**AC servo motor for rented handling axes**

**Who needs it**
- A rental firm hires out gantries and lifting axes. Units move between sites, get knocked and hosed down, and are cabled differently each time.
- It needs a brushless servo motor that holds its load without power and knows its position when switched on.

**Volume**
- 5,000 a year.

**Performance**
- 5.1 N m continuously at 2,700 rpm; 13.7 N m peak.
- Air up to 40 °C, bolted to a steel machine plate.
- Hold 10 N m with the power off; 24 V is available for release.
- Absolute position over at least 3,000 turns, with nothing to replace or recharge.
- Shaft load: 1,100 N across the middle of the shaft end and 200 N along it. Bearing life under both at 2,700 rpm: 15,000 hours.

**Size and mass**
- Body within 115 mm square; 160 mm high with its connector.
- At most 260 mm behind the mounting face, with the cable leaving forward.
- At most 8 kg.

**Must fit**
- Flange with the pilot and hole circle of IEC 60072 FF115: pilot 95 j6, 3 mm high; four 9 mm holes on a 115 mm circle, on the diagonals. M8 cap screws with 13 mm heads go in from the motor side.
- Plain shaft end 19 h6, its tip 40 mm from the mounting face, with an M6 centre thread.
- One M23 x 1 hybrid cable, 15 contacts. Its exit must turn through at least 270° on site.
- Drive: 680 V link, 5 A continuous, 14 A peak.

**Sealing and service**
- Body IP65; shaft exit IP40, since it faces a closed adapter.
- A broken connector or position sensor is changed without disturbing the bearings.

**Maker**
- A small motor works. Its winding needle needs a 2 mm clear lane, and its pressure die casting suits only thin, even walls.

# The design

Positions run rearward from the mounting face, in millimetres.

## What the loads ask

- Continuous output is 5.1 x 283 rad/s = 1,440 W.
- The side load acts at -20. With bearings centred at 18.1 and 177, the front one takes 1,100 x 197 / 158.9 = 1,364 N and the rear one 264 N.
- The flange must pass 13.7 N m of reaction to the machine. Four M4 screws clamp it to the housing with about 10 kN, and friction there holds 10,000 x 0.15 x 0.053 = 80 N m.

## Decisions

**1. Rotor between the bearings, brake and encoder behind it.** A brake in front of the rotor would send its leads past the stator and bury it behind the front bearing. At the rear, brake, bearing and encoder share one shield, and the leads stay short. The order is flange, stator, brake, shield, encoder, cover.

**2. Twelve slots and ten poles.** Twelve slots with eight poles give a winding factor of 0.866 against 0.933, so they need 8% more current or turns. They also cog 24 times a turn, more strongly than the 60 weaker steps here. Those steps are 6° apart, so two magnet rows set 3° apart cancel their main part.

**3. Stack 92 outside, 54 bore, 64 long.** At 5.1 N m the rotor surface carries 2 x 5.1 / (π x 0.0526² x 0.064) = 18 kPa. Separate wound teeth would fill the slots better, but twelve segments must then join into a true bore. Whole rings suffice: beside the 2 mm needle lane, each coil side has 51 mm² for 64 turns of 0.71 wire, which is 61% full over the enamel.

**4. Four coils in series for each phase.** With an estimated 0.64 mWb a pole, 1,000 rpm gives 4.44 x 83.3 x 256 x 0.933 x 0.00064 = 57 V a phase, or 97 V between phases once the skew has taken 1%. At 2,700 rpm that peaks at 370 V, well under the 680 V link. The cold motor gives 3 x 57 / 105 = 1.6 N m/A. Hot magnets lose about a tenth, and with iron loss the rated current is about 3.7 A. Copper loss is 3 x 3.7² x 1.96 ohm = 80 W cold.

**5. A fluted aluminium housing, shrunk on the stack.** A round tube of 104 would leave 57.5 - 52 = 5.5 beside each mounting screw's axis, too little for a 13 mm head. A round tube of 100 clears the head, but its 4 mm wall has no room for M4 threads. The chosen section has crowned sides that hold the threads and diagonal flutes that leave 8.5 for the heads. The flutes leave 3.0 of wall over the stack. The 0.14 shrink fit carries both torque and heat, and epoxy keyed between inner ribs backs it up.

**6. A double-row bearing in front.** A single-row 6304 (C about 16 kN) would last (16,000 / 1,364)³ million turns, about 10,000 hours. The 3304 has 23.6 kN. With 200 N of thrust and 90 N of preload its load is 1,364 + 0.78 x 290 = 1,590 N, which gives 20,000 hours. A steel cap clamps it in the flange, so it locates the shaft. The rear 6203 floats against a wave spring.

**7. Shaft of 42CrMo4.** Bending at the front bearing is 1,100 x 38.1 = 41.9 N m, or 53 MPa on 20 mm. Tripled for the ring groove and relief beside it, that is 160, against 300 or more that this steel bears in rotating bending. Diameters fall rearward from a 28 mm collar, so the rotor pieces all go on from the rear.

**8. Magnets on two sintered cores.** Ribs space ten NdFeB magnets on each core. Glass tape 0.2 thick binds them and leaves 0.5 of air to the stator. Each keyway lies 1.5° off a pole. Turning the second core over gives the 3° offset with one straight key.

**9. A spring-applied brake, 76 across.** Six springs of 115 N press a disc lined on both faces: 690 x 2 x 0.0276 x 0.35 = 13.3 N m. It still holds 10 N m if friction falls to 0.27. It is for holding a standing shaft. A power cut while a lifting axis lowers 10 N m leaves only 13.3 - 10 = 3.3 N m to stop the load, and next to nothing at 0.27, so a safe stop is missed. Before release this brake must give way to a stronger one rated for emergency stops under that load. Its torque and the heat of each stop have yet to be worked out from the axis's moving mass and speed. Ribs and winding hem in the present one, so the housing may have to grow, within the 28 mm of length and 1.3 kg still free. The model still has the present brake.

**10. A geared multi-turn encoder.** Twelve bits count 4,096 turns mechanically, with no battery. It stands behind the shield on its own screws.

**11. Connector and seals.** The angled M23 receptacle turns 155° each way. An O-ring seals the flange spigot at 20% squeeze. Metal lands stop the cover 0.75 from the housing, so the 1 mm gasket is squeezed by a quarter. All seals are FKM, for the heat.

## Leads through a turning connector

- Phase and sensor leads run from the winding board over the brake. With the brake leads they pass a slit silicone grommet in the shield.
- Phase and brake leads end in keyed sockets beside the encoder, so the cover unplugs.
- Loops behind the encoder give slack for the swivel and for lifting the cover; the data cable has 80 mm.
- Earth has its own screw on the shield.

## How the pieces are made

- **Housing:** 6063-T6, extruded, sawn and bored. The rear seat is turned from the finished stator seat.
- **Flange:** A356, gravity die-cast, because its solid corners are too thick for pressure casting.
- **Rear shield and cover:** A380, pressure die-cast with drafted walls, then machined at the seats.
- **Laminations:** M400-50A, from a progressive die; 640,000 a year justify it.
- **End insulators and lead bush:** moulded in PPS-GF40 and PBT-GF30, each gated on a flat inside its outline.
- **Slot liners:** PPSU channel, cut to length.
- **Cores and brake hub:** sintered with their keyways; only the bores are ground.
- **Shaft:** turned, milled, then ground at the seats.
- **Balance rings:** turned brass.
- **Bearing cap:** stamped S355, zinc plated.
- **Gasket and grommet:** die-cut FKM and press-moulded silicone.
- **Connection board:** four-layer FR4.
- **Bought:** bearings, magnets, banding tape, wire, terminal pins, winding sensor, resin, brake, encoder, receptacle, sockets and plugs, keys, rings, springs, O-rings, leads, earth lug and washer, hot-surface signs, and screws.

## Order of assembly

1. Bond the sheets; fit insulators, pins and liners; wind; solder on the board.
2. Heat the housing to 170 °C, drop the stator in from the front, and pot it.
3. Build the rotor on the shaft, with both cores held against the same flank of the key. Band and balance it.
4. Add the closed brake, rear bearing and shield. Screw the brake on from behind.
5. Guide this group in from the rear, with the leads in the shield's open notch.
6. Clamp the front bearing in the flange, press it on, fit its retaining ring and screw the flange down.
7. Fit grommet, sockets and encoder; store the commutation offset.
8. Wire the connector on the cover at the bench, bond the earth, plug in and close. Stick a hot-surface sign on the left and the right side of the housing.

## Check against the brief

| Target | Verdict |
|---|---|
| 5.1 N m at 2,700 rpm, 40 °C air, 5 A | To be tested; about 3.7 A, winding about 120 °C |
| 13.7 N m peak, 14 A | To be tested; about 11 A |
| Hold 10 N m | Met by calculation: 13.3 |
| Release on 24 V | To be tested; the hot coil pulls about 1,000 N against 690 |
| Stop a load being lowered when the power fails | Missed: 3.3 N m left for it, next to nothing at low friction |
| 3,000 turns, no upkeep | Met: 4,096 |
| 15,000 h under shaft load | Fatigue met by calculation: 20,000 h; grease life at the bearings' heat must be worked out and the grease chosen for it |
| 115 square, 160 high, 260 deep | Met: 104.4 over the signs, 144.5, 232 |
| 8 kg | Met: 6.7 |
| Flange, shaft, cable, screw heads | Met as drawn: pilot 95 x 3, four 9 mm holes on 115, shaft 19 with tip at 40 and M6, M23 with 15 contacts; heads clear the flutes by 2. Fits j6 and h6 to be measured |
| Exit turns 270° | Met: 310° |
| IP65 body, IP40 shaft exit | Body missed as drawn: the seam between the connector's back and hood has no seal and needs one. Then both are to be tested |
| Knocks between sites | Not shown; the firm must name a drop height to test |
| Connector or encoder changed alone | Met; both come off behind the bearings |
| 5,000 a year | Not costed; processes chosen for it |

Weak spots, not all of them closed:

- In the widest bore the shrink fit is gone at about 120 °C, and the housing may reach 110. The keyed resin is the reserve, and must first prove 13.7 N m at 120 °C. Bare metal at 110 burns a hand at a touch, so the left and the right side of the housing each carry a hot-surface sign, and the motor's instructions must say to guard it on the axis wherever hands can reach. Whether every hired axis allows a guard is a question for the firm.
- At the tightest fit the flute roots come near yield, by estimate. Before release their stress must be worked out; if it is too high, the wall there must grow into the heads' 2 mm of room.
- Changing the brake takes a new rear bearing.
- The winding board is potted, so it is replaced with the wound housing.
- Turned fully back, the connector stands about 27 behind the cover.
- The shaft end steps up to 20 mm just 2 in front of the mounting face, so a hub must stop short of it. The firm has yet to say if its hubs do.

design.py (build123d, millimetres) builds the pieces and their assembly, and ends with product, the parts list, where each made piece names the folder of its shop programs. Its other words: bodies: what moves as one, the first standing still; joins: how the copies of a body hold; joints: a tree, each at 0 in the pose drawn; after: joints that move first; holds_by: the pair that keeps a setting, or hand, or load; stops: copies that meet at the end of a range; springs: their two ends; cables: drawn only; order: each copy with the way it comes from, and how far; show: about six seconds of the product at work; stands: false if it is held, hung or bolted down; mounted: what a wall, door or bench holds; in_place: wound, tied or threaded where it sits; carries: the load of its use; yearly: how many are made in a year; spec: the ratings, loads, sizes and flows of such a product; drives: what moves each axis; tools: tool points with their payload. Part 1 of 3:

FILE: design.py
"""AC servo motor, 100 mm frame, with holding brake and multi-turn encoder: 5.1 N m at 2700 rpm.

The motor's pieces lie along Z, measured from the mounting face toward the rear, with Y up.
The plug's pieces stand along Z on their pad, with the mouth toward -X.
"""
from functools import cache
from math import acos, cos, degrees, radians, sin, tan

from build123d import *


# Fasteners: pitch, tap drill and clearance hole of each thread
PITCH = {2.5: 0.45, 3: 0.5, 4: 0.7, 5: 0.8, 6: 1}
TAP_DRILL = {d: d - pitch for d, pitch in PITCH.items()}
CLEARANCE = {2.5: 2.9, 3: 3.4, 4: 4.5}
DRILL_POINT, DRILL_OVERRUN = 140, 3  # degrees; pitches past a blind thread
LEAD_IN = 0.5
DRAFT, CORE_DRAFT = 1, 3
GATE_FLAT = 0.5  # a flat on a moulding's rim keeps the gate's vestige inside its diameter

# Flange, IEC 60072 FF115
FLANGE_W, FLANGE_T, FLANGE_CORNER, FLANGE_EDGE, FLANGE_DRAFT = 103, 12, 9, 0.4, 1.5
PILOT_D, PILOT_H = 95, 3
MOUNT_CIRCLE, MOUNT_HOLE = 115, 9
SEAL_SEAT_D, HUB_D, RECESS_D, RECESS_DEPTH = 42, 55, 81, 1
SPOKE_W, POCKET_CORNER = 4.5, 4.5
POCKET_FLOOR, FLANGE_WEB_END, BEARING_HUB_D = 11, 15, 61
SPIGOT_BORE, SPIGOT_END, SPIGOT_PLAY = 83, 20, 0.07  # H7/f7
FLANGE_RIBS, RIB_W = 8, 3
SEAL_Z, SEAL_GROOVE_D, SEAL_GROOVE_W, FLANGE_SEAL = 16, 89.6, 2, (89, 1.5)
TIE_X, TIE_Y, TIE_HEAD_D, TIE_HEAD_DEPTH = 45, 27.5, 8.5, 4.4
TIES = [(x, y) for x in (TIE_X, -TIE_X) for y in (TIE_Y, -TIE_Y)]

# Housing: four crowned sides between fluted corners
FRAME, HOUSING_END = 104, 199.5
RIDGE_ACROSS, RIDGE_OUT, RIDGE_R = 31, 48.5, 1
FLUTE_CORNER, FLUTE_R = 33, 9
STATOR_D, EXTRUDED_BORE, WINDING_BORE, SHIELD_D = 92, 90, 90.6, 94
SHIELD_CIRCLE, SHIELD_RIB_W = 85.6, 8
TIE_THREAD, SHIELD_THREAD = 14, 8.2
SIGN_R, SIGN_CORNER, SIGN_T = 23, 3, 0.2  # the housing may reach 110 C

# Rear cover
BODY_END, COVER_FACE_D, COVER_BEVEL, COVER_SEAT, COVER_RECESS_D = 232, 94, 24, 223, 8.6
GASKET_T, GASKET_GAP = 1, 0.75  # calendered sheet, ISO 3302-1 class ST1
LAND_D, LAND_PLAY = 7.4, 0.4  # a land round each screw bears on the housing and sets the gasket's squeeze
COVER_START = HOUSING_END + GASKET_GAP
PLUG_Z, PAD_TOP, PAD_W, PAD_CORNER = 214, 53.5, 27, 3.5
COVER_WALL, COVER_DRAFT, COVER_BOSS_R = 3, 1.8, 7
PILOT_RIB_W, PILOT_RIB_H, PILOT_RIB_R, PLUG_THREAD = 6, 3, 43.6, 6.5

# Bearings (bore, outside, width) and the DIN 471 ring (groove, groove width, thickness)
# With 1100 N across the shaft and 200 N along it, the front bearing takes 1590 N and lasts 20000 h at 2700 rpm.
FRONT_BEARING, FRONT_BEARING_Z, FRONT_RACE_D = (20, 52, 22.2), 7, 29.4
FRONT_BEARING_END = FRONT_BEARING_Z + FRONT_BEARING[2]
CAP_D, CAP_BORE, CAP_T, CAP_CIRCLE, CAP_BOSS_D, CAP_THREAD = 76, 45, 2.5, 64, 10, 9
CAP_NIP = 0.2  # the outer ring stands out of its seat, so that the cap clamps it
HUB_END = FRONT_BEARING_END - CAP_NIP
REAR_BEARING, REAR_BEARING_Z, REAR_RACE_D = (17, 40, 12), 171, 24.4
REAR_BEARING_END = REAR_BEARING_Z + REAR_BEARING[2]
SHAFT_RING = (19, 1.3, 1.2)
WAVE_D, WAVE_BORE, WAVE_H, WAVE_T, WAVES = 39, 33, 3, 0.4, 4

# Stator: twelve slots, 64 turns of 0.71 wire on each tooth, every second tooth wound in the other hand.
# The wire, 0.79 over its enamel, fills 61% of the room between the liner and the winding needle's lane; plain layers would hold 73 turns.
TEETH, SHEETS, SHEET_T, STACK_Z = 12, 128, 0.5, 47
STACK = SHEETS * SHEET_T
STACK_END, STACK_MID, HALF_PITCH = STACK_Z + STACK, STACK_Z + STACK / 2, 180 / TEETH
STATOR_BORE, SHRINK_FIT = 54, 0.14  # in the widest H7 bore at 100 C it still holds 150 N m
TOOTH_W, TOOTH_START, TOOTH_END, SLOT_OPENING, TIP_H = 6.5, 28.8, 41, 2.4, 0.8
PEG_R, PEG_ANGLES, PEG_HOLE, PEG_PLAY, PEG_L = 43.2, (90, 210, 330), 2, 0.1, 4
PEG_SLOT_L = 2.6  # three radial slots centre an end insulator, however far it has shrunk
INSULATOR_D, INSULATOR_BORE, INSULATOR_T, COLLAR_H, COLLAR_T = 90, 54.4, 1.5, 12, 1.7
LINER_T, LINER_R, LINER_LIP, LINER_OVER = 0.5, 0.3, 2.8, 3.2  # 3.7 of creepage from wire to iron, under resin
LINER_L = STACK + 2 * LINER_OVER
SADDLE_R, GUARD_X, GUARD_W, GUARD_H, GUARD_T = 0.8, 28.5, 7.1, 8, 1.2
SADDLE_H = LINER_OVER + LINER_T + SADDLE_R
NEEDLE_LANE, WIRE_D, LAYER_TURNS = 2, 0.71, 14
POST_H, POST_W, POST_T = 9.5, 8, 2.8
TERMINAL_D, TERMINAL_SUNK, TERMINALS = 1, 3, [(42.5, 2.3), (42.5, -2.3)]
BOARD_D, BOARD_BORE, BOARD_T, BOARD_Z = 89, 57, 1.6, STACK_END + COLLAR_H
BOARD_PEG_R, BOARD_PEG_ANGLES = 43.7, (15, 165, 255)  # uneven, so that the board fits one way only
PAD_CIRCLE, PHASE_ANGLES, SENSOR_ANGLE, SENSOR_PAD_ANGLES = 84, (71, 79, 100), 120, (107.5, 110)
TERMINAL_HOLE, PHASE_HOLE, SENSOR_HOLE = 1.3, 1.5, 0.7
SENSOR, SENSOR_LEAD = (2.4, 4.5, 3.6), (31, 1.27)
RESIN_COVER, RESIN_KEY_L, RESIN_KEY_BORE = 2.5, 5, 80
WINDING_END = BOARD_Z + BOARD_T + RESIN_COVER

# Rotor: two rows of ten crowned magnets, magnetised north and south by turns after banding
POLES, SKEW, ROW = 10, 3, STACK / 2
FIRST_POLE = 90 + SKEW / 2
CORE_D, CORE_BORE = 46.6, 25
MAGNET_T, MAGNET_EDGE, MAGNET_GAP, MAGNET_RIB_H, BAND_T = 3, 1.1, 1.6, 0.6, 0.2
ROTOR_D, BALANCE_T = CORE_D + 2 * MAGNET_T, 4
ROTOR_KEY, ROTOR_KEY_DEPTH = (8, 7, 56), 4  # DIN 6885 A
HUB_KEY, HUB_KEY_DEPTH, KEY_TOP_PLAY = (6, 6, 14), 3.5, 0.3  # DIN 6885 A
KEY_SIDE_PLAY = 0.1  # the hubs' keyways stay as sintered, wider than DIN 6885 D10; their press fits take the torque without backlash
PRESS_FIT, HUB_FIT, BEARING_FIT, SLIP_FIT = 0.03, 0.02, 0.01, 0.02

# Rear shield
SHIELD_Z, SHIELD_T, SHIELD_HUB_D, SHIELD_HOLE, SHIELD_WALL = 168, 5, 48, 27, 3
SHIELD_BACK, WAVE_SEAT = SHIELD_Z + SHIELD_T, REAR_BEARING_END + WAVE_H
NOTCH_W, NOTCH_Y, BOSS_D, BRAKE_BOSS_Z = 26, 39.6, 9, 180
EARTH_R, EARTH_ANGLE, EARTH_THREAD = 37, 60, 8.5
LUG_T, LUG_REACH, LUG_BARREL, EARTH_WASHER = 0.8, 6.5, 8, (8, 4.3, 0.5)

# Brake: 690 N on two linings of 27.6 mean radius hold 13.3 N m at a friction of 0.35.
# The armature covers both poles, and the hot coil pulls it with 1000 N across the gap.
BRAKE_D, BRAKE_BORE, BRAKE_BODY, BRAKE_GAP, ARMATURE_T, DISC_T, PLATE_T = 76, 24, 24, 0.25, 6.5, 5, 4
BRAKE_FACE = SHIELD_Z - BRAKE_BODY
ARMATURE_Z = BRAKE_FACE - BRAKE_GAP - ARMATURE_T
DISC_Z = ARMATURE_Z - DISC_T
BRAKE_Z = DISC_Z - PLATE_T
BRAKE_COIL, DISC_D, LINING_BORE, LINING_T, DISC_BOSS_D, DISC_BOSS_L = (42, 60, 17), 62, 48, 0.8, 46, 6
BRAKE_CIRCLE, BRAKE_ANGLES, BRAKE_THREAD = 68, (90, 210, 330), 10
PILLAR_D, PILLAR_ANGLES, PILLAR_SCREW, PILLAR_THREAD = 5, (30, 150, 270), (3, 22), 8
SPRING_D, SPRING_WIRE, SPRING_POCKET, SPRINGS = 6, 1.2, 16, 6  # 21.4 free, 115 N each as fitted
BRAKE_LEAD_ANGLES, BRAKE_LEAD_Z, BRAKE_SPIGOT = (74, 77), 150, 2
BRAKE_HUB_W, BRAKE_HUB_CORNER, BRAKE_HUB_BORE, BRAKE_HUB_L, BRAKE_HUB_Z = 32, 5, 22, 17, 118
BRAKE_HUB_END, HUB_RING = BRAKE_HUB_Z + BRAKE_HUB_L, (21, 1.3, 1.2)  # DIN 471
BRAKE_HUB_PLAY = 0.1  # half a degree at the shaft

# Encoder
ENCODER_Z, ENCODER_D, ENCODER_H, ENCODER_SPIGOT, ENCODER_EAR_T = 193, 65, 19, 2, 3
ENCODER_CIRCLE, ENCODER_ANGLES, ENCODER_THREAD = 73, (30, 150, 270), 6.5
ENCODER_ROOM, ENCODER_BOARD_Z, ENCODER_HUB_D, ENCODER_HUB_END = 60, 203, 16, 207
ENCODER_LID_T, ENCODER_LID_HOLE, ENCODER_CAP_D, ENCODER_CAP_T, ENCODER_CAP_SOCKET = 1.5, 10, 12.5, 0.6, (3, 1.3)
ENCODER_POCKET_Z = ENCODER_Z - ENCODER_SPIGOT - 1
SOCKET_Y, SOCKET_Z, SOCKET_H, SOCKET_DEPTH, HARNESS_PLUG_L = -22, 216, 5, 6, 10
DATA_SOCKET, SENSOR_SOCKET = (0, 13), (-13, 5)  # middle and width

# Sockets of the winding and the brake, beside the encoder: ways, pitch, angle, and angle of the screw
PHASE_SOCKET, BRAKE_SOCKET = (3, 5, 197, 175), (2, 3.5, -16, 0)
LEAD_SOCKET_R, LEAD_SOCKET_Z, LEAD_SOCKET_L, LEAD_SOCKET_WALL, LEAD_PLUG_L = 40.3, 193, 12, 1.2, 13
LEAD_PLUG_Z = LEAD_SOCKET_Z + LEAD_SOCKET_L - SOCKET_DEPTH

# Shaft: end 19 h6 x 40, with a DIN 332 D M6 centre
SHAFT_D, SHAFT_TIP, SHAFT_SHOULDER, TIP_CHAMFER = 19, -40, -2, 0.8
CENTRE_D, CENTRE_THREAD = 9.6, 16
COLLAR_D, WAIST_D, NECK_D, STUB_D, STUB_Z, SHAFT_END = 28, 24.6, 21.6, 12, 185, 205
STUB_CENTRE_D, STUB_THREAD = 6.7, 10.5
ROTOR_Z, ROTOR_END = STACK_Z - BALANCE_T, STACK_END + BALANCE_T
SHAFT_STEPS = [  # each diameter, where it ends, and whether it is ground
    (SHAFT_D, SHAFT_SHOULDER, True),
    (FRONT_BEARING[0] + BEARING_FIT, FRONT_BEARING_END, True),
    (COLLAR_D, ROTOR_Z, False),
    (CORE_BORE + PRESS_FIT, ROTOR_END + 1, True),
    (WAIST_D, BRAKE_HUB_Z, False),
    (BRAKE_HUB_BORE + HUB_FIT, BRAKE_HUB_END + 4, True),
    (NECK_D, REAR_BEARING_Z, False),
    (REAR_BEARING[0] + BEARING_FIT, STUB_Z, True),
    (STUB_D - SLIP_FIT, SHAFT_END, True),
]
RELIEF_W, RELIEF_DEPTH = 1.5, 0.15
KEYWAYS = [(ROTOR_KEY, CORE_BORE / 2 - ROTOR_KEY_DEPTH, STACK_MID),  # key, floor, middle
           (HUB_KEY, BRAKE_HUB_BORE / 2 - HUB_KEY_DEPTH, BRAKE_HUB_Z + BRAKE_HUB_L / 2)]

# Plug: M23 x 1 hybrid receptacle, angled and turnable
BASE_W, BASE_CORNER, BASE_T, BASE_PITCH, BASE_SEAT, BASE_RING_D = 26, 3, 5, 19.8, 4.5, 25
ELBOW_Z, ELBOW_TOP, ELBOW_W, BACK_W, SEAM_X, SEAM_Z, SEAM_R = 10, 39, 28, 27.2, -5, 31, 9
HOOD_ROWS = [  # x, width, underside, top, radius above, radius below
    (-23, 25.6, 12.2, 37.8, 12.7, 12.7),
    (-21, 26.8, 10.9, 38, 10.2, 9),
    (-18, 27.7, 10.1, 38.3, 6.8, 4.8),
    (-14, 28, 10, 38.6, 3.8, 2.4),
    (-9.5, 28, 10, 38.9, 2.3, 1.3),
    (SEAM_X, ELBOW_W, ELBOW_Z, ELBOW_TOP, 2, 0.8),
]
HOOD_SCREWS, HOOD_SEAT, HOOD_THREAD = [(4.8, 10), (4.8, -10)], 36.6, 5.5
MOUTH_Z, MOUTH_X, MOUTH_D, THREAD_D, THREAD_X, MOUTH_SEAL_X = 25, -40, 21, 23, (-36, -28), -25
THREAD_ROOT, THREAD_GAP = 21.8, 3.5
HOOD_LUG, HOOD_LUG_Z, MOUTH_KEYWAY, CODING_GROOVE, CODING_ANGLES = (2.6, 26.8), 7.3, (2, 0.8, 4), 2, (-41, -90, -139)
INSERT_D, INSERT_FACE, CRESCENT_X, SHROUD_HOLE, DATA_INSERT_D, DATA_INSERT_UP = 19, -31, -45, 4.7, 5.5, 5.4
SWIVEL, SWIVEL_D, SWIVEL_TOP, SWIVEL_SEAL_Z, WAY_W, INSERT_BACK = 155, 21, 16.5, 13.3, 16, -16
CHAMBER_L, POWER_CHAMBER, BRAKE_CHAMBER, DATA_CHAMBER = 6, 2.6, 1.8, 4.6  # each crimp lies this deep in the insert
CONTACT_BACK = INSERT_BACK - CHAMBER_L
CLIP_T, CLIP_W, CLIP_ANGLE, CLIP_SPREAD, CLIP_PRESS = 0.4, 4, 176, 30, 0.2

# Leads, insulated with ETFE: their diameters, and where each passes the grommet in the rear shield
PHASE_LEAD_D, BRAKE_LEAD_D, SENSOR_LEAD_D, DATA_CABLE_D = 2, 1.4, 1, 4
PHASE_X, BRAKE_X, SENSOR_X = (2.2, -1.4, -4.6), (10.2, 7.6), (-8, -10.2)
LEAD_Y, LEAD_BEND, GROMMET_LIP, GROMMET_GRIP, GROMMET_SLIT = 42, 7.5, 1, 0.1, 0.6
LEAD_R, SENSOR_LEAD_Y, LOOP_X, LOOP_Y = 43.2, 36.6, 17, -28
PHASE_LOOP_Z, BRAKE_LOOP_Z, EARTH_LOOP_Z, EARTH_PAST_DATA = (220.5, 224.2, 227), (226, 227.6), 224.2, (3.5, 31, 218)
BUSH_BORE, BUSH_L, BUSH_SEAT_D, BUSH_SEAT, BUSH_PLAY = 13.8, 4.5, 18.2, 1.2, 0.2


def polar(radius, angle):
    return radius * cos(radians(angle)), radius * sin(radians(angle))


def lean(height, angle):
    return height * tan(radians(angle))


# Contacts as the mouth shows them: A to D and earth, brake group 1 to 4, encoder group 5 to 10
POWER_PINS = [(6.5, -1.9), (2.7, -6.2), (-2.7, -6.2), (-6.5, -1.9), (0, 0)]
BRAKE_PINS = [(-6.5, 2.7), (-4.6, 5.2), (4.6, 5.2), (6.5, 2.7)]
DATA_PINS = [(x, DATA_INSERT_UP + y) for x, y in (polar(1.6, 60 * k) for k in range(1, 7))]
POWER_PIN, BRAKE_PIN, DATA_PIN = (2, -40.5), (1, -38), (0.6, -37.5)  # diameter, tip

SHIELD_SCREWS = [polar(SHIELD_CIRCLE / 2, 45 + 90 * k) for k in range(4)]
BRAKE_SCREWS = [polar(BRAKE_CIRCLE / 2, angle) for angle in BRAKE_ANGLES]
BRAKE_PILLARS = [polar(BRAKE_CIRCLE / 2, angle) for angle in PILLAR_ANGLES]
BRAKE_SPRINGS = [polar(BRAKE_CIRCLE / 2, 360 / SPRINGS * k) for k in range(SPRINGS)]
ENCODER_SCREWS = [polar(ENCODER_CIRCLE / 2, angle) for angle in ENCODER_ANGLES]
SOCKET_SCREWS = [polar(ENCODER_CIRCLE / 2, angle) for *_, angle in (PHASE_SOCKET, BRAKE_SOCKET)]
EARTH_SCREW = polar(EARTH_R, EARTH_ANGLE)
CAP_SCREWS = [polar(CAP_CIRCLE / 2, 45 + 90 * k) for k in range(4)]
PEGS = [polar(PEG_R, angle) for angle in PEG_ANGLES]
BASE_SCREWS = [(x * BASE_PITCH / 2, y * BASE_PITCH / 2) for x in (1, -1) for y in (1, -1)]
TOOTH_ANGLES = [360 / TEETH * k for k in range(TEETH)]
STANDING = (Align.CENTER, Align.CENTER, Align.MIN)


# Sketches and tools that several pieces share

def half_section(*points):
    """Points (radius, z), as a sketch to revolve about Z."""
    with BuildSketch(Plane.XZ) as section:
        with BuildLine():
            Polyline(*points, close=True)
        make_face()
    return section.sketch


def annulus(outside, bore, z=0):
    with BuildSketch(Plane.XY.offset(z)) as ring:
        Circle(outside / 2)
        if bore:
            Circle(bore / 2, mode=Mode.SUBTRACT)
    return ring.sketch


def drill_depth(d, thread):
    return thread + DRILL_OVERRUN * PITCH[d]


def tapped_hole(d, thread):
    """A blind tapped hole, from z = 0 downward."""
    core, deep = TAP_DRILL[d] / 2, drill_depth(d, thread)
    with BuildPart() as hole:
        revolve(half_section((0, 0), (d / 2, 0), (d / 2, -thread), (core, -thread), (core, -deep),
                             (0, -deep - lean(core, 90 - DRILL_POINT / 2))), Axis.Z)
    return hole.part


def gate_flat(radius, height):
    """What a flat toward -Y takes off a round moulding that parts at z = 0."""
    with BuildPart() as flat:
        with BuildSketch():
            with Locations((0, -radius)):
                Rectangle(2 * radius, 2 * GATE_FLAT)
        extrude(amount=height, taper=-DRAFT)
    return flat.part


def front_plane(z):
    """A plane across the shaft that faces the shaft's tip."""
    return Plane((0, 0, z), x_dir=(1, 0, 0), z_dir=(0, 0, -1))


def top_plane(y, z):
    """A plane that faces up, with its origin over the shaft."""
    return Plane((0, y, z), x_dir=(1, 0, 0), z_dir=(0, 1, 0))


def mouth_plane(x):
    """A plane across the plug's barrel that faces out of its mouth."""
    return Plane((x, 0, MOUTH_Z), x_dir=(0, -1, 0), z_dir=(-1, 0, 0))


@cache
def body_outline():
    with BuildSketch() as outline:
        with BuildLine():
            for quarter in range(4):
                ridge, crest, next_ridge, flute, last = (Vector(p).rotate(Axis.Z, 90 * quarter) for p in (
                    (RIDGE_OUT, -RIDGE_ACROSS), (FRAME / 2, 0), (RIDGE_OUT, RIDGE_ACROSS),
                    (FLUTE_CORNER, FLUTE_CORNER), (RIDGE_ACROSS, RIDGE_OUT)))
                ThreePointArc(ridge, crest, next_ridge)
                Polyline(next_ridge, flute, last)
        make_face()
        ridges = [v for v in outline.vertices() if Vector(v).length > FRAME / 2]
        fillet(ridges, RIDGE_R)
        fillet(outline.vertices().sort_by_distance((0, 0, 0))[:4], FLUTE_R)
    return outline.sketch


@cache
def cover_room():
    """The inside of the cover at its rim: an even wall, with a boss round each screw."""
    with BuildSketch() as room:
        add(body_outline())
        offset(amount=-COVER_WALL, kind=Kind.INTERSECTION)
        with Locations(*TIES):
            Circle(COVER_BOSS_R, mode=Mode.SUBTRACT)
        at_boss = [v for v in room.vertices() if min((Vector(v) - tie).length for tie in TIES) < COVER_BOSS_R + 0.01
                   and abs(abs(v.Y) - TIE_Y) > 0.01]
        fillet(at_boss + list(room.vertices().sort_by_distance((0, 0, 0))[-4:]), 1.5)
    return room.sketch


@cache
def flange_pockets():
    """The shallow ring recess behind the pilot face, and the four kidney pockets in it."""
    mouth = RECESS_DEPTH - PILOT_H
    with BuildPart() as pocket:
        with BuildSketch(Plane.XY.offset(mouth)) as kidney:
            add(annulus(RECESS_D - 0.6, HUB_D + 0.6))
            with Locations(Rot(Z=45) * Pos(SPOKE_W / 2, SPOKE_W / 2)):
                Rectangle(PILOT_D, PILOT_D, align=Align.MIN, mode=Mode.INTERSECT)
            fillet(kidney.vertices(), POCKET_CORNER)
        extrude(amount=POCKET_FLOOR - mouth, taper=CORE_DRAFT)
        fillet(pocket.edges().group_by(Axis.Z)[-1], 1.5)
    with BuildPart() as pockets:
        with PolarLocations(0, 4):
            add(pocket.part)
        flare = lean(2 * RECESS_DEPTH, 10)
        revolve(half_section((HUB_D / 2, mouth), (RECESS_D / 2, mouth), (RECESS_D / 2 + flare, mouth - 2 * RECESS_DEPTH),
                             (HUB_D / 2 - flare, mouth - 2 * RECESS_DEPTH)), Axis.Z)
    return pockets.part


def radial_ribs(inside, outside, z, height, angles):
    with BuildPart() as ribs:
        with BuildSketch(Plane.XY.offset(z)):
            with Locations(*(Rot(Z=angle) * Pos((inside + outside) / 2) for angle in angles)):
                Rectangle(outside - inside, RIB_W)
        extrude(amount=height, taper=CORE_DRAFT)
    return ribs.part


def flange_ribs():
    return radial_ribs(BEARING_HUB_D / 2 - 1, SPIGOT_BORE / 2 + 1, FLANGE_WEB_END, SPIGOT_END - FLANGE_WEB_END - 1,
                       [360 / FLANGE_RIBS * k for k in range(FLANGE_RIBS)])


def cap_bosses(stock=0):
    foot, top = (CAP_BOSS_D / 2 + lean(under, FLANGE_DRAFT) for under in (HUB_END - FLANGE_WEB_END, -stock))
    with BuildPart() as bosses:
        with Locations(*((x, y, FLANGE_WEB_END) for x, y in CAP_SCREWS)):
            Cone(foot, top, HUB_END + stock - FLANGE_WEB_END, align=STANDING)
    return bosses.part


# Housing group

FLANGE_HOLLOW = [  # the cast hollow between hub and spigot
    (BEARING_HUB_D / 2, HUB_END), (BEARING_HUB_D / 2 + 0.7, FLANGE_WEB_END + 1), (BEARING_HUB_D / 2 + 1.7, FLANGE_WEB_END),
    (SPIGOT_BORE / 2 - 1.3, FLANGE_WEB_END), (SPIGOT_BORE / 2 - 0.3, FLANGE_WEB_END + 1), (SPIGOT_BORE / 2, SPIGOT_END)]


def make_flange():
    seal, seat, pilot, spigot, c = SEAL_SEAT_D / 2, FRONT_BEARING[1] / 2, PILOT_D / 2, (STATOR_D - SPIGOT_PLAY) / 2, LEAD_IN
    with BuildPart() as flange:
        with BuildSketch(front_plane(FLANGE_T)):
            RectangleRounded(FLANGE_W, FLANGE_W, FLANGE_CORNER)
        extrude(amount=FLANGE_T, taper=FLANGE_DRAFT)
        chamfer(flange.edges().group_by(Axis.Z)[0], FLANGE_EDGE)
        Hole(HUB_D / 2)
        revolve(half_section(
            (pilot, 0), (pilot, c - PILOT_H), (pilot - c, -PILOT_H), (seal + c, -PILOT_H), (seal, c - PILOT_H),
            (seal, FRONT_BEARING_Z), (seat, FRONT_BEARING_Z), (seat, HUB_END - c), (seat + c, HUB_END), *FLANGE_HOLLOW,
            (spigot - c, SPIGOT_END), (spigot, SPIGOT_END - 2 * c), (spigot, 0)), Axis.Z)
        add(flange_ribs())
        add(cap_bosses())
        add(flange_pockets(), mode=Mode.SUBTRACT)
        with Locations(Plane.XY.offset(HUB_END)), Locations(*CAP_SCREWS):
            add(tapped_hole(4, CAP_THREAD), mode=Mode.SUBTRACT)
        extrude(annulus(FRAME, SEAL_GROOVE_D, SEAL_Z), SEAL_GROOVE_W / 2, both=True, mode=Mode.SUBTRACT)
        with PolarLocations(MOUNT_CIRCLE / 2, 4, 45):
            Hole(MOUNT_HOLE / 2)
        with Locations(front_plane(0)), Locations(*TIES):
            CounterBoreHole(CLEARANCE[4] / 2, TIE_HEAD_D / 2, TIE_HEAD_DEPTH)
    return flange.part


def make_bearing_cap():
    with BuildPart() as cap:
        extrude(annulus(CAP_D, CAP_BORE), CAP_T)
        with Locations(*CAP_SCREWS):
            Hole(CLEARANCE[4] / 2)
    return cap.part


def housing_profile():
    """The extrusion: four inner ribs key the stator's resin and take the rear shield's screws."""
    with BuildSketch() as bore:
        Circle(EXTRUDED_BORE / 2)
        with PolarLocations(SHIELD_CIRCLE / 2 + SHIELD_RIB_W / 2, 4, 45):
            SlotCenterToCenter(SHIELD_RIB_W, SHIELD_RIB_W, mode=Mode.SUBTRACT)
        fillet([v for v in bore.vertices() if Vector(v).length > EXTRUDED_BORE / 2 - 0.01 and abs(v.Y) > 1], 1.5)
    with BuildSketch() as profile:
        add(body_outline())
        add(bore.sketch, mode=Mode.SUBTRACT)
    return profile.sketch


def make_housing():
    seat, winding, shield, c = STATOR_D / 2, WINDING_BORE / 2, SHIELD_D / 2, LEAD_IN
    with BuildPart() as housing:
        extrude(Pos(Z=FLANGE_T) * housing_profile(), HOUSING_END - FLANGE_T)
        revolve(half_section((0, FLANGE_T), (seat + c, FLANGE_T), (seat, FLANGE_T + 3 * c), (seat, STACK_END),
                             (winding, STACK_END), (winding, WINDING_END), (0, WINDING_END)), Axis.Z, mode=Mode.SUBTRACT)
        revolve(half_section((0, SHIELD_Z), (shield, SHIELD_Z), (shield, HOUSING_END - 2 * c), (shield + 0.3, HOUSING_END),
                             (0, HOUSING_END)), Axis.Z, mode=Mode.SUBTRACT)
        with Locations(front_plane(FLANGE_T), Plane.XY.offset(HOUSING_END)), Locations(*TIES):
            add(tapped_hole(4, TIE_THREAD), mode=Mode.SUBTRACT)
        with Locations(Plane.XY.offset(SHIELD_Z)), Locations(*SHIELD_SCREWS):
            add(tapped_hole(4, SHIELD_THREAD), mode=Mode.SUBTRACT)
    return housing.part


def make_hot_sign():
    """A foil triangle that follows the housing's crowned side toward +X, with its point up."""
    rise = FRAME / 2 - RIDGE_OUT
    crown = (RIDGE_ACROSS ** 2 + rise ** 2) / (2 * rise)
    with BuildPart() as sign:
        extrude(Pos(FRAME / 2 - crown) * Rot(Z=180) * annulus(2 * (crown + SIGN_T), 2 * crown), SIGN_R, both=True)
        with BuildSketch(Plane.YZ.offset(RIDGE_OUT)) as triangle:
            RegularPolygon(SIGN_R, 3)
            fillet(triangle.vertices(), SIGN_CORNER)
        extrude(amount=rise + 1, mode=Mode.INTERSECT)
    return sign.part


def cover_bevel(z):
    """All that lies behind a round face at z and the cone that falls away from it."""
    edge = COVER_FACE_D / 2
    return half_section((edge, z), (edge + 15, z - lean(15, COVER_BEVEL)), (edge + 15, z))


def pilot_ribs(z):
    """Five ribs stand out of the cover's rim as its pilot; the upper two also take the plug's screws."""
    with BuildSketch(Plane.XY.offset(z)) as ribs:
        with Locations(*(Rot(Z=90) * Pos(Y=side * BASE_PITCH / 2) for side in (1, -1)), *(Rot(Z=angle) for angle in (0, 180, 270))):
            with Locations((PILOT_RIB_R, 0)):
                Rectangle(2 * PILOT_RIB_W, PILOT_RIB_W, align=(Align.MIN, Align.CENTER))
    return ribs.sketch


@cache
def cover_cores(stock):
    """The cover's hollow and its four cored screw holes."""
    land, floor, hole = HOUSING_END - stock, BODY_END - COVER_WALL, CLEARANCE[4] / 2
    with BuildPart() as cores:
        with BuildSketch(Plane.XY.offset(COVER_START)) as mouth:
            add(cover_room())
            add(pilot_ribs(0), mode=Mode.SUBTRACT)
        extrude(amount=floor - COVER_START, taper=COVER_DRAFT)
        revolve(cover_bevel(floor), Axis.Z, mode=Mode.SUBTRACT)
        if stock:
            extrude(mouth.sketch, -stock)
        with Locations(*((x, y, land) for x, y in TIES)):
            Cone(hole + lean(COVER_SEAT - land, DRAFT), hole, COVER_SEAT - land, align=STANDING)
    return cores.part


def cover_casting(stock=0):
    """The cover without the holes in its pad; stock lies on the rim, the lands, the pilot and the plug's pad."""
    rim, recess, deep = COVER_START - stock, COVER_RECESS_D / 2, BODY_END - COVER_SEAT
    with BuildPart() as cover:
        extrude(Pos(Z=COVER_START) * body_outline(), BODY_END - COVER_START, taper=DRAFT)
        revolve(cover_bevel(BODY_END), Axis.Z, mode=Mode.SUBTRACT)
        with BuildSketch(top_plane(PAD_TOP - COVER_WALL, PLUG_Z)):
            RectangleRounded(PAD_W, PAD_W, PAD_CORNER)
        extrude(amount=COVER_WALL + stock, taper=CORE_DRAFT)
        if stock:
            extrude(Pos(Z=rim) * body_outline(), stock)
        with BuildSketch(Plane.XY.offset(rim)):
            with Locations(*TIES):
                Circle(LAND_D / 2)
        extrude(amount=-GASKET_GAP)
        add(cover_cores(stock), mode=Mode.SUBTRACT)
        with BuildSketch(Plane.XY.offset(rim)):
            add(pilot_ribs(0))
            Circle(SHIELD_D / 2 - SPIGOT_PLAY + stock, mode=Mode.INTERSECT)
        extrude(amount=stock - PILOT_RIB_H)
        with Locations(*((x, y, COVER_SEAT) for x, y in TIES)):
            Cone(recess, recess + lean(deep, CORE_DRAFT), deep, align=STANDING, mode=Mode.SUBTRACT)
    return cover.part


def make_rear_cover():
    pilot, tip = SHIELD_D / 2 - SPIGOT_PLAY, COVER_START - PILOT_RIB_H
    with BuildPart() as cover:
        add(cover_casting())
        revolve(half_section((pilot - 0.3, tip), (pilot + 0.3, tip), (pilot + 0.3, tip + 0.6)), Axis.Z, mode=Mode.SUBTRACT)
        extrude(top_plane(PAD_TOP, PLUG_Z) * annulus(WAY_W, 0), PILOT_RIB_R - PAD_TOP - 1, mode=Mode.SUBTRACT)
        extrude(top_plane(PAD_TOP, PLUG_Z) * annulus(BUSH_SEAT_D, 0), -BUSH_SEAT, mode=Mode.SUBTRACT)
        with Locations(top_plane(PAD_TOP, PLUG_Z)), Locations(*BASE_SCREWS):
            add(tapped_hole(3, PLUG_THREAD), mode=Mode.SUBTRACT)
    return cover.part


def make_cover_gasket():
    """It passes inside the four lands, which place it."""
    with BuildPart() as gasket:
        with BuildSketch():
            add(body_outline())
            add(cover_room(), mode=Mode.SUBTRACT)
            for x, y in TIES:
                SlotCenterPoint((2 * x, 2 * y), (x, y), LAND_D + LAND_PLAY, mode=Mode.SUBTRACT)
        extrude(amount=GASKET_T)
    return gasket.part


def make_lead_bush():
    """It lines the hole under the plug, whose base shuts its collar in."""
    collar, body, bore = (BUSH_SEAT_D - BUSH_PLAY) / 2, (WAY_W - BUSH_PLAY) / 2, BUSH_BORE / 2
    top = BUSH_SEAT - BUSH_PLAY
    with BuildPart() as bush:
        revolve(half_section((body, 0), (collar, 0), (collar, top), (bore + LEAD_IN, top), (bore + lean(BUSH_L, DRAFT), 0),
                             (bore, -BUSH_L), (body - lean(BUSH_L, DRAFT), -BUSH_L)), Axis.Z)
        add(gate_flat(collar, top), mode=Mode.SUBTRACT)
    return bush.part


def shaft_contour():
    """Points (radius, z) from tip to stub. Each step has a lead-in on its larger diameter."""
    points = [(SHAFT_D / 2 - TIP_CHAMFER, SHAFT_TIP), (SHAFT_D / 2, SHAFT_TIP + TIP_CHAMFER)]
    for (d, z, _), (next_d, _, _) in zip(SHAFT_STEPS, SHAFT_STEPS[1:]):
        r, next_r = d / 2, next_d / 2
        if abs(next_r - r) < 0.3:
            points += [(r, z - 1), (next_r, z)]
        elif next_r > r:
            points += [(r, z), (next_r - min(0.3, (next_r - r) / 4), z), (next_r, z + LEAD_IN)]
        else:
            points += [(r, z - LEAD_IN), (r - 0.3, z), (next_r, z)]
    return points + [(next_r, SHAFT_END - LEAD_IN), (next_r - LEAD_IN, SHAFT_END)]


def shaft_reliefs():
    """(diameter, from, to) of the relief where a ground seat meets its shoulder."""
    reliefs = []
    for (d, z, ground), (next_d, _, next_ground) in zip(SHAFT_STEPS, SHAFT_STEPS[1:]):
        if ground and d < next_d:
            reliefs.append((d - 2 * RELIEF_DEPTH, z - RELIEF_W, z))
        if next_ground and next_d < d:
            reliefs.append((next_d - 2 * RELIEF_DEPTH, z, z + RELIEF_W))
    return reliefs


def make_shaft():
    with BuildPart() as shaft:
        revolve(half_section((0, SHAFT_TIP), *shaft_contour(), (0, SHAFT_END)), Axis.Z)
        extrude(annulus(COLLAR_D, SHAFT_RING[0], FRONT_BEARING_Z), -SHAFT_RING[1], mode=Mode.SUBTRACT)
        extrude(annulus(COLLAR_D, HUB_RING[0], BRAKE_HUB_END), HUB_RING[1], mode=Mode.SUBTRACT)
        for d, start, end in shaft_reliefs():
            extrude(annulus(COLLAR_D, d, start), end - start, mode=Mode.SUBTRACT)
        for end, d, thread, centre in ((front_plane(SHAFT_TIP), 6, CENTRE_THREAD, CENTRE_D),
                                       (Plane.XY.offset(SHAFT_END), 4, STUB_THREAD, STUB_CENTRE_D)):
            with Locations(end):
                add(tapped_hole(d, thread), mode=Mode.SUBTRACT)
                Cone(0, centre / 2, lean(centre / 2, 60), align=(Align.CENTER, Align.CENTER, Align.MAX), mode=Mode.SUBTRACT)
        for (width, height, length), floor, middle in KEYWAYS:
            with BuildSketch(top_plane(floor, middle)):
                SlotOverall(length, width, rotation=90)
            extrude(amount=height, mode=Mode.SUBTRACT)
    return shaft.part


# Plug

def sector(radius, middle, spread, z):
    with BuildSketch(Plane.XY.offset(z)) as wedge:
        with BuildLine():
            arc = CenterArc((0, 0), radius, middle - spread / 2, spread)
            Polyline(arc @ 1, (0, 0), arc @ 0)
        make_face()
    return wedge.sketch


def make_plug_base():
    neck, ring, top = SWIVEL_D / 2 - 0.04, BASE_RING_D / 2, ELBOW_Z - 0.05
    with BuildPart() as base:
        with BuildSketch():
            RectangleRounded(BASE_W, BASE_W, BASE_CORNER)
        extrude(amount=BASE_T)
        fillet(base.edges().group_by(Axis.Z)[-1], 0.4)
        revolve(half_section((0, BASE_T), (ring, BASE_T), (ring, top), (neck, top), (neck, SWIVEL_TOP - 1.2),
                             (neck + 0.4, SWIVEL_TOP - 1.2), (neck - 0.3, SWIVEL_TOP), (0, SWIVEL_TOP)), Axis.Z)
        extrude(sector(neck + 1.2, 0, 10, top), 1.4)  # swivel stop
        Hole(WAY_W / 2)
        extrude(annulus(BASE_RING_D, 19.4, SWIVEL_SEAL_Z), 0.7, both=True, mode=Mode.SUBTRACT)
        extrude(annulus(22.5, 18.5), 1.15, mode=Mode.SUBTRACT)
        with Locations(*((x, y, BASE_SEAT) for x, y in BASE_SCREWS)):
            Cylinder(3.1, top - BASE_SEAT, align=STANDING, mode=Mode.SUBTRACT)
            Hole(1.6)
    return base.part


def seam_block():
    """What the elbow's back takes out of the hood."""
    with BuildPart() as block:
        with BuildSketch(Plane.XZ) as side:
            with Locations((SEAM_X, SEAM_Z)):
                Rectangle(ELBOW_W, SEAM_Z, align=(Align.MIN, Align.MAX))
            fillet(side.vertices().sort_by_distance((SEAM_X, SEAM_Z, 0))[0], SEAM_R)
        extrude(amount=ELBOW_W, both=True)
    return block.part


def wire_way():
    with BuildPart() as way:
        with BuildSketch(Plane.XY.offset(SWIVEL_TOP)):
            Circle(WAY_W / 2)
            Rectangle(-INSERT_BACK, WAY_W, align=(Align.MAX, Align.CENTER))
        extrude(amount=MOUTH_Z + INSERT_D / 2 - SWIVEL_TOP + 1)
    return way.part


def make_plug_back():
    bore = SWIVEL_D / 2
    with BuildPart() as back:
        with BuildSketch(Plane.XY.offset(ELBOW_Z)):
            Circle(BACK_W / 2)
            Rectangle(BACK_W, BACK_W, align=(Align.MAX, Align.CENTER))
        extrude(amount=ELBOW_TOP)
        add(seam_block(), mode=Mode.INTERSECT)
        extrude(annulus(BASE_RING_D, 0, ELBOW_Z), SWIVEL_TOP - ELBOW_Z)
        revolve(half_section((0, ELBOW_Z), (bore, ELBOW_Z), (bore, SWIVEL_TOP - 1.25), (bore + 0.5, SWIVEL_TOP - 1.25),
                             (bore + 0.5, SWIVEL_TOP + 0.3), (0, SWIVEL_TOP + 0.3)), Axis.Z, mode=Mode.SUBTRACT)
        extrude(sector(bore + 1.35, 0, 2 * SWIVEL + 10, ELBOW_Z), 1.6, mode=Mode.SUBTRACT)
        add(wire_way(), mode=Mode.SUBTRACT)
        with Locations(*((x, y, SEAM_Z) for x, y in HOOD_SCREWS)):
            add(tapped_hole(2.5, HOOD_THREAD), mode=Mode.SUBTRACT)
    return back.part


def hood_section(x, width, underside, top, above, below):
    with BuildSketch(Plane.YZ.offset(x)) as section:
        with Locations((0, underside)):
            Rectangle(width, top - underside, align=(Align.CENTER, Align.MIN))
        fillet(section.vertices().group_by(Axis.Y)[-1], above)
        fillet(section.vertices().group_by(Axis.Y)[0], below)
    return section.sketch


def make_plug_hood():
    nose, collar = HOOD_ROWS[0][:2]
    barrel = [(MOUTH_D, MOUTH_X, nose), (THREAD_D, *THREAD_X), (THREAD_D + 0.6, THREAD_X[1] + 0.7, MOUTH_SEAL_X - 1.1),
              (collar - 0.2, MOUTH_SEAL_X + 1.1, nose + 0.5)]
    with BuildPart() as crown:
        with BuildSketch(Plane.XY.offset(ELBOW_Z)):
            SlotCenterToCenter(ELBOW_W, ELBOW_W)
        extrude(amount=ELBOW_TOP - ELBOW_Z)
        fillet(crown.edges().group_by(Axis.Z)[-1], HOOD_ROWS[-1][4])
    with BuildPart() as hood:
        with Locations((-ELBOW_W / 2, 0)):
            add(crown.part)
        split(bisect_by=Plane.YZ.offset(SEAM_X))
        add(seam_block(), mode=Mode.SUBTRACT)
        loft([hood_section(*row) for row in HOOD_ROWS])
        with Locations((SEAM_X, 0, HOOD_LUG_Z)):  # a lug on each side of the base's neck
            Box(*HOOD_LUG, ELBOW_Z + 1 - HOOD_LUG_Z, align=(Align.MAX, Align.CENTER, Align.MIN))
        for d, start, end in barrel:
            with BuildPart() as band:
                extrude(mouth_plane(end) * annulus(d, 0), end - start)
                chamfer(band.edges().filter_by(GeomType.CIRCLE), 0.3)
        with BuildSketch(mouth_plane(THREAD_X[1])):  # six gaps in the thread, for a quick-locking nut
            with PolarLocations(THREAD_D / 2, 6):
                Rectangle(THREAD_GAP, THREAD_GAP)
            Circle(THREAD_ROOT / 2, mode=Mode.SUBTRACT)
        extrude(amount=THREAD_X[1] - THREAD_X[0], mode=Mode.SUBTRACT)
        with BuildSketch(Plane.XY.offset(ELBOW_TOP - 0.05)) as arrow:  # the raised arrow on the nose
            Polygon((nose - 1, 0), (SEAM_X - 1, -4.6), (SEAM_X - 1, 4.6), align=None)
            fillet(arrow.vertices().sort_by(Axis.X)[0], 0.6)
        extrude(amount=-2)
        with BuildSketch(Plane.XY.offset(ELBOW_TOP)):  # two latch windows
            for angle in (20, -20):
                with PolarLocations(10.7, 1, angle):
                    RectangleRounded(1.8, 5, 0.4)
        extrude(amount=-2, mode=Mode.SUBTRACT)
        with Locations(*((x, y, HOOD_SEAT) for x, y in HOOD_SCREWS)):
            Cylinder(3, ELBOW_TOP - HOOD_SEAT, align=STANDING, mode=Mode.SUBTRACT)
            Hole(CLEARANCE[2.5] / 2)
        extrude(annulus(BASE_RING_D + 0.1, 0), SWIVEL_TOP, mode=Mode.SUBTRACT)
        add(wire_way(), mode=Mode.SUBTRACT)
        extrude(mouth_plane(INSERT_BACK) * annulus(INSERT_D, 0), INSERT_BACK - MOUTH_X, mode=Mode.SUBTRACT)
        with Locations(mouth_plane(MOUTH_X)), Locations((0, INSERT_D / 2)):
            Box(*MOUTH_KEYWAY, align=(Align.CENTER, Align.CENTER, Align.MAX), mode=Mode.SUBTRACT)
    return hood.part


def earth_clip_outline(room=0):
    """An eye round the earth contact, a web, and a leaf that presses on the hood; room is what the leaf has behind it."""
    outside = INSERT_D + 2 * CLIP_PRESS
    with BuildSketch() as outline:
        add(annulus(outside, outside - 2 * (CLIP_T + room)))
        add(sector(outside, CLIP_ANGLE + 2 - CLIP_SPREAD / 2, CLIP_SPREAD, 0), mode=Mode.INTERSECT)
        Rectangle(INSERT_D / 2 - 0.1, CLIP_T, rotation=CLIP_ANGLE, align=(Align.MIN, Align.CENTER))
        Circle(POWER_PIN[0] / 2 + CLIP_T)
    return outline.sketch


def make_earth_clip():
    with BuildPart() as clip:
        extrude(earth_clip_outline(), CLIP_W)
        Hole(POWER_PIN[0] / 2)
    return clip.part


def make_plug_insert():
    with BuildPart() as insert:
        extrude(mouth_plane(INSERT_BACK) * annulus(INSERT_D, 0), INSERT_BACK - CRESCENT_X)
        chamfer(insert.edges().filter_by(GeomType.CIRCLE).sort_by(Axis.X)[-1], LEAD_IN)
        with BuildSketch(mouth_plane(INSERT_FACE)) as valley:  # leaves the crescent round the power contacts
            Polygon((0, -6.7), (4.3, 0.9), (11, 0.1), (11, 11), (-11, 11), (-11, 0.1), (-4.3, 0.9), align=None)
            fillet([v for v in valley.vertices() if 1 < abs(v.X) < 5], 1.5)
            fillet(valley.vertices().sort_by(Axis.Y)[0], 2.7)
        extrude(amount=INSERT_FACE - CRESCENT_X, mode=Mode.SUBTRACT)
        with BuildSketch(mouth_plane(INSERT_FACE)):
            with Locations(*POWER_PINS[:4]):
                Circle(SHROUD_HOLE / 2)
        extrude(amount=INSERT_FACE - CRESCENT_X, mode=Mode.SUBTRACT)
        with BuildSketch(mouth_plane(INSERT_FACE)):
            with Locations((0, DATA_INSERT_UP)):
                add(annulus(DATA_INSERT_D + 0.4, DATA_INSERT_D - 0.4))
        extrude(amount=INSERT_FACE - BRAKE_PIN[1])
        with BuildSketch(mouth_plane(INSERT_BACK)):
            for places, (d, _) in ((POWER_PINS, POWER_PIN), (BRAKE_PINS, BRAKE_PIN), (DATA_PINS, DATA_PIN)):
                with Locations(*places):
                    Circle(d / 2)
        extrude(amount=INSERT_BACK - INSERT_FACE, mode=Mode.SUBTRACT)
        with BuildSketch(mouth_plane(INSERT_BACK)):
            for places, d in ((POWER_PINS, POWER_CHAMBER), (BRAKE_PINS, BRAKE_CHAMBER), ([(0, DATA_INSERT_UP)], DATA_CHAMBER)):
                with Locations(*places):
                    Circle(d / 2)
        extrude(amount=CHAMBER_L, mode=Mode.SUBTRACT)
        extrude(mouth_plane(CONTACT_BACK) * earth_clip_outline(2 * CLIP_PRESS), CLIP_W, mode=Mode.SUBTRACT)
        with BuildSketch(mouth_plane(MOUTH_X)):
            with Locations(*(polar(INSERT_D / 2, angle) for angle in CODING_ANGLES)):
                Circle(CODING_GROOVE / 2)
        extrude(amount=MOUTH_X - CRESCENT_X, mode=Mode.SUBTRACT)
    return insert.part


def make_contact(d, tip):
    with BuildPart() as contact:
        Cylinder(d / 2, CONTACT_BACK - tip, align=STANDING)
        fillet(contact.edges().sort_by(Axis.Z)[-1], 0.4 * d)
    return contact.part


# Standard parts

def make_cap_screw(d, length):
    """ISO 4762."""
    head, key = {3: (5.5, 2.5), 4: (7, 3)}[d]
    with BuildPart() as screw:
        Cylinder(head / 2, d, align=STANDING)
        chamfer(screw.edges().sort_by(Axis.Z)[-1], d / 10)
        extrude(annulus(d, 0), -length)
        chamfer(screw.edges().sort_by(Axis.Z)[0], 0.12 * d)
        with BuildSketch(Plane.XY.offset(d)):
            RegularPolygon(key / 2, 6, major_radius=False)
        extrude(amount=-0.55 * d, mode=Mode.SUBTRACT)
    return screw.part


def make_pan_screw(d, length):
    """ISO 14583: a pan head with a six-lobed socket."""
    head, height = {2.5: (5, 2.1), 3: (5.6, 2.4)}[d]
    with BuildPart() as screw:
        Cylinder(head / 2, height, align=STANDING)
        fillet(screw.edges().sort_by(Axis.Z)[-1], 0.45 * height)
        extrude(annulus(d, 0), -length)
        chamfer(screw.edges().sort_by(Axis.Z)[0], 0.12 * d)
        with BuildSketch(Plane.XY.offset(height)):
            Circle(0.47 * d)
            with PolarLocations(0.5 * d, 6):
                Circle(0.17 * d, mode=Mode.SUBTRACT)
        extrude(amount=-height / 2, mode=Mode.SUBTRACT)
    return screw.part


def make_button_screw(d, length):
    """ISO 7380."""
    head, height, key = {4: (7.6, 2.2, 2.5)}[d]
    with BuildPart() as screw:
        Cylinder(head / 2, height, align=STANDING)
        fillet(screw.edges().sort_by(Axis.Z)[-1], 0.85 * height)
        extrude(annulus(d, 0), -length)
        chamfer(screw.edges().sort_by(Axis.Z)[0], 0.12 * d)
        with BuildSketch(Plane.XY.offset(height)):
            RegularPolygon(key / 2, 6, major_radius=False)
        extrude(amount=-0.6 * height, mode=Mode.SUBTRACT)
    return screw.part


def make_sunk_screw(d, length):
    """DIN 7991, from the top of its head downward."""
    with BuildPart() as screw:
        revolve(half_section((0, 0), (d, 0), (d / 2, -d / 2), (d / 2, -length), (0, -length)), Axis.Z)
        with BuildSketch():
            RegularPolygon(d / 3, 6, major_radius=False)
        extrude(amount=-0.4 * d, mode=Mode.SUBTRACT)
    return screw.part


def make_o_ring(bore, cord):
    with BuildPart() as ring:
        Torus((bore + cord) / 2, cord / 2)
    return ring.part


def ball_row(bearing):
    """Pitch radius and ball radius."""
    bore, outside, _ = bearing
    return (bore + outside) / 4, 0.145 * (outside - bore)


def row_places(bearing, rows):
    return [(0, 0, bearing[2] / 2 + 2.1 * ball_row(bearing)[1] * (k - (rows - 1) / 2)) for k in range(rows)]


def make_inner_ring(bearing, race, rows=1):
    bore, _, width = bearing
    pitch, ball = ball_row(bearing)
    with BuildPart() as ring:
        extrude(annulus(race, bore), width)
        chamfer(ring.edges().filter_by(GeomType.CIRCLE).group_by(SortBy.RADIUS)[0], 0.6)
        with Locations(*row_places(bearing, rows)):
            Torus(pitch, ball + 0.03, mode=Mode.SUBTRACT)
    return ring.part


def make_outer_ring(bearing, race, rows=1):
    """The outer ring with its balls and a sunk shield on each side."""
    _, outside, width = bearing
    pitch, ball = ball_row(bearing)
    land = 4 * pitch - race
    with BuildPart() as ring:
        extrude(annulus(outside, race + 0.6), width)
        chamfer(ring.edges().filter_by(GeomType.CIRCLE).group_by(SortBy.RADIUS)[-1], 0.6)
        for z in (0, width):
            extrude(annulus(land, 0, z), 0.4, both=True, mode=Mode.SUBTRACT)
            extrude(annulus(land - 1.6, land - 3.6, z), 1, both=True, mode=Mode.SUBTRACT)
        extrude(annulus(land, 0, 1.4), width - 2.8, mode=Mode.SUBTRACT)
        with Locations(*row_places(bearing, rows)):
            Torus(pitch, ball)  # each row of balls as one ring
    return ring.part


def make_retaining_ring(groove, thickness, back, lug, hole):
    """DIN 471: it tapers from its back toward its two lugs."""
    r = groove / 2
    with BuildPart() as ring:
        with BuildSketch():
            Circle(r + lug)
            Rectangle(2.5 * lug, groove, align=(Align.CENTER, Align.MAX), mode=Mode.INTERSECT)
            with Locations((0, 0.25 * back)):
                Circle(r + 0.75 * back)
            Circle(r, mode=Mode.SUBTRACT)
            Rectangle(hole, groove, align=(Align.CENTER, Align.MAX), mode=Mode.SUBTRACT)
            with Locations(*(polar(r + lug / 2, -90 + side * 43 * lug / (r + lug / 2)) for side in (1, -1))):
                Circle(hole / 2, mode=Mode.SUBTRACT)
        extrude(amount=thickness)
    return ring.part


def make_key(width, height, length):
    """DIN 6885 A."""
    with BuildPart() as key:
        with BuildSketch():
            SlotOverall(length, width, rotation=90)
        extrude(amount=height)
        chamfer(key.edges().filter_by(Plane.XY), 0.3)
    return key.part


def make_wave_spring():
    """Drawn 0.2 higher than its room; it is 4.4 free and presses with 90 N."""
    swing = (WAVE_H + 0.2 - WAVE_T) / 2
    with BuildLine() as rims:
        for d in (WAVE_BORE, WAVE_D):
            Spline(*((*polar(d / 2, angle), swing * (1 + cos(radians(WAVES * angle)))) for angle in range(0, 360, 15)), periodic=True)
    with BuildPart() as spring:
        add(Solid.extrude(Face.make_surface_from_curves(*rims.edges()), (0, 0, WAVE_T)))
    return spring.part

def make_earth_lug():
    """An M4 ring terminal whose crimp barrel stands upright."""
    with BuildPart() as lug:
        with BuildSketch():
            Circle(4)
            Rectangle(LUG_REACH, 3, align=(Align.MAX, Align.CENTER))
            Circle(2.15, mode=Mode.SUBTRACT)
        extrude(amount=LUG_T)
        with Locations((-LUG_REACH, 0)):
            Cylinder(1.7, LUG_BARREL, align=STANDING)
    return lug.part


# Stator

def slot_corners():
    """A slot that lies along X, from one side of its opening round to the other."""
    flank = [Vector(x, TOOTH_W / 2).rotate(Axis.Z, -HALF_PITCH) for x in (TOOTH_START, TOOTH_END)]
    side = [Vector(STATOR_BORE / 2 + TIP_H, -SLOT_OPENING / 2), *flank]
    return [*side, Vector(TOOTH_END / cos(radians(HALF_PITCH)), 0), *(Vector(p.X, -p.Y) for p in reversed(side))]


@cache
def slots():
    corners, inward = slot_corners(), Vector(-2 * TIP_H, 0)
    with BuildSketch() as slot:
        Polygon(corners[0] + inward, *corners, corners[-1] + inward, align=None)
        fillet(slot.vertices().sort_by(Axis.X)[4:], LINER_R + LINER_T)
    with BuildSketch() as ring:
        with PolarLocations(0, TEETH, HALF_PITCH):
            add(slot.sketch)
    return ring.sketch


def make_stator_lamination():
    with BuildPart() as sheet:
        extrude(annulus(STATOR_D + SHRINK_FIT, STATOR_BORE), SHEET_T)
        extrude(slots(), SHEET_T, mode=Mode.SUBTRACT)
        with BuildSketch():
            with Locations(*(Rot(Z=angle) * Pos(PEG_R) for angle in PEG_ANGLES)):
                SlotOverall(PEG_SLOT_L, PEG_HOLE)
        extrude(amount=SHEET_T, mode=Mode.SUBTRACT)
    return sheet.part


def liner_corners():
    """The liner follows the slot and ends under the tooth tips."""
    first, *corners, last = slot_corners()
    lips = [corner + (tip - corner).normalized() * LINER_LIP for tip, corner in ((first, corners[0]), (last, corners[-1]))]
    return [lips[0], *corners, lips[1]]


@cache
def make_slot_liner():
    with BuildPart() as liner:
        with BuildSketch():
            with BuildLine():
                FilletPolyline(*liner_corners(), radius=LINER_R + LINER_T)
                offset(amount=LINER_T, side=Side.LEFT)
            make_face()
        extrude(amount=LINER_L / 2, both=True)
    return liner.part


@cache
def make_end_insulator():
    """Three pegs place it on the stack and three more place the board. Behind each tooth a post holds two terminal pins."""
    peg = (PEG_HOLE - PEG_PLAY) / 2
    rim, slope = INSULATOR_D / 2, lean(COLLAR_H, DRAFT)
    with BuildPart() as tooth_cap:
        with Locations((TOOTH_START - GUARD_T / 2, 0)):
            Box(TOOTH_END - TOOTH_START + GUARD_T, TOOTH_W, SADDLE_H, align=(Align.MIN, Align.CENTER, Align.MIN))
        fillet(tooth_cap.edges().filter_by(Axis.X).group_by(Axis.Z)[-1], SADDLE_R)
        with BuildSketch(Plane.XY.offset(INSULATOR_T)):  # keeps the coil end out of the bore
            with Locations((GUARD_X, 0)):
                Rectangle(GUARD_T, GUARD_W, align=(Align.MAX, Align.CENTER))
        extrude(amount=GUARD_H - INSULATOR_T, taper=DRAFT)
        with BuildSketch(Plane.XY.offset(INSULATOR_T)):
            with Locations((TERMINALS[0][0], 0)):
                Rectangle(POST_T, POST_W)
        extrude(amount=POST_H - INSULATOR_T, taper=DRAFT)
        with BuildSketch(Plane.XY.offset(SADDLE_H)):  # cores the saddle out, and lets resin under the coil
            with Locations(((TOOTH_START + TOOTH_END) / 2, 0)):
                Rectangle(TOOTH_END - TOOTH_START, TOOTH_W - 2 * COLLAR_T)
        extrude(amount=INSULATOR_T - SADDLE_H, taper=CORE_DRAFT, mode=Mode.SUBTRACT)
    with BuildPart() as insulator:
        revolve(half_section((INSULATOR_BORE / 2, 0), (rim, 0), (rim - slope, COLLAR_H), (rim - COLLAR_T + slope, COLLAR_H),
                             (rim - COLLAR_T, INSULATOR_T), (INSULATOR_BORE / 2, INSULATOR_T)), Axis.Z)
        add(gate_flat(rim, COLLAR_H), mode=Mode.SUBTRACT)
        extrude(slots(), INSULATOR_T, mode=Mode.SUBTRACT)
        with PolarLocations(0, TEETH):
            add(tooth_cap.part)
        with BuildSketch(Plane.XY.offset(POST_H)):  # room for the needle to wrap the pins
            with PolarLocations(rim, TEETH):
                Rectangle(4 * COLLAR_T, POST_W + 1)
        extrude(amount=COLLAR_H - POST_H, taper=-CORE_DRAFT, mode=Mode.SUBTRACT)
        with BuildSketch(Plane.XY.offset(POST_H)):
            with PolarLocations(0, TEETH), Locations(*TERMINALS):
                Circle((TERMINAL_D - PRESS_FIT) / 2)
        extrude(amount=-TERMINAL_SUNK, mode=Mode.SUBTRACT)
        with Locations(front_plane(0)), Locations(*((x, -y) for x, y in PEGS)):
            Cone(peg, peg - lean(PEG_L, CORE_DRAFT), PEG_L, align=STANDING)
        with BuildSketch(Plane.XY.offset(INSULATOR_T)):
            with Locations(*(Rot(Z=angle) * Pos(BOARD_PEG_R - slope) for angle in BOARD_PEG_ANGLES)):
                Rectangle(PEG_HOLE + PEG_PLAY, POST_T)
        extrude(amount=COLLAR_H - INSULATOR_T, taper=DRAFT)
        with Locations(*((*polar(BOARD_PEG_R, angle), COLLAR_H) for angle in BOARD_PEG_ANGLES)):
            Cone(peg, peg - lean(PEG_L, 2 * CORE_DRAFT), PEG_L, align=STANDING)
    return insulator.part


@cache
def make_terminal_pin():
    with BuildPart() as pin:  # its barbs are left off
        extrude(annulus(TERMINAL_D, 0, POST_H - TERMINAL_SUNK), TERMINAL_SUNK + COLLAR_H - POST_H + BOARD_T + 1)
        chamfer(pin.edges().sort_by(Axis.Z)[-1], 0.35)
    return pin.part


def coil_side():
    """The corners of one coil side: between the liner and the winding needle's lane."""
    inner, outer, flank = TOOTH_START + LINER_T, TOOTH_END - LINER_T, TOOTH_W / 2 + LINER_T
    lane = NEEDLE_LANE / 2 / cos(radians(HALF_PITCH))
    return [Vector(inner, lean(inner, HALF_PITCH) - lane), Vector(inner, flank), Vector(outer, flank),
            Vector(outer, lean(outer, HALF_PITCH) - lane)]


def wound(section):
    """A section carried round the tooth, with a wire end wrapped round each terminal pin."""
    leg, corner = STACK / 2 + LINER_OVER, TOOTH_W / 2 - SADDLE_R
    with BuildPart() as coil:
        extrude(section, leg, dir=(0, 0, 1))
        revolve(coil.faces().sort_by(Axis.Z)[-1], Axis((0, corner, leg), (1, 0, 0)), 90)
        extrude(coil.faces().sort_by(Axis.Y)[0], corner)
        mirror(about=Plane.XZ)
        mirror(about=Plane.XY)
        with BuildSketch(Plane.XY.offset(STACK / 2 + POST_H)):
            with Locations(*TERMINALS):
                Circle(TERMINAL_D / 2 + WIRE_D)
                Rectangle(4 * WIRE_D, WIRE_D, align=(Align.MAX, Align.CENTER))
                Circle(TERMINAL_D / 2, mode=Mode.SUBTRACT)
        extrude(amount=2 * WIRE_D)
    return coil.part
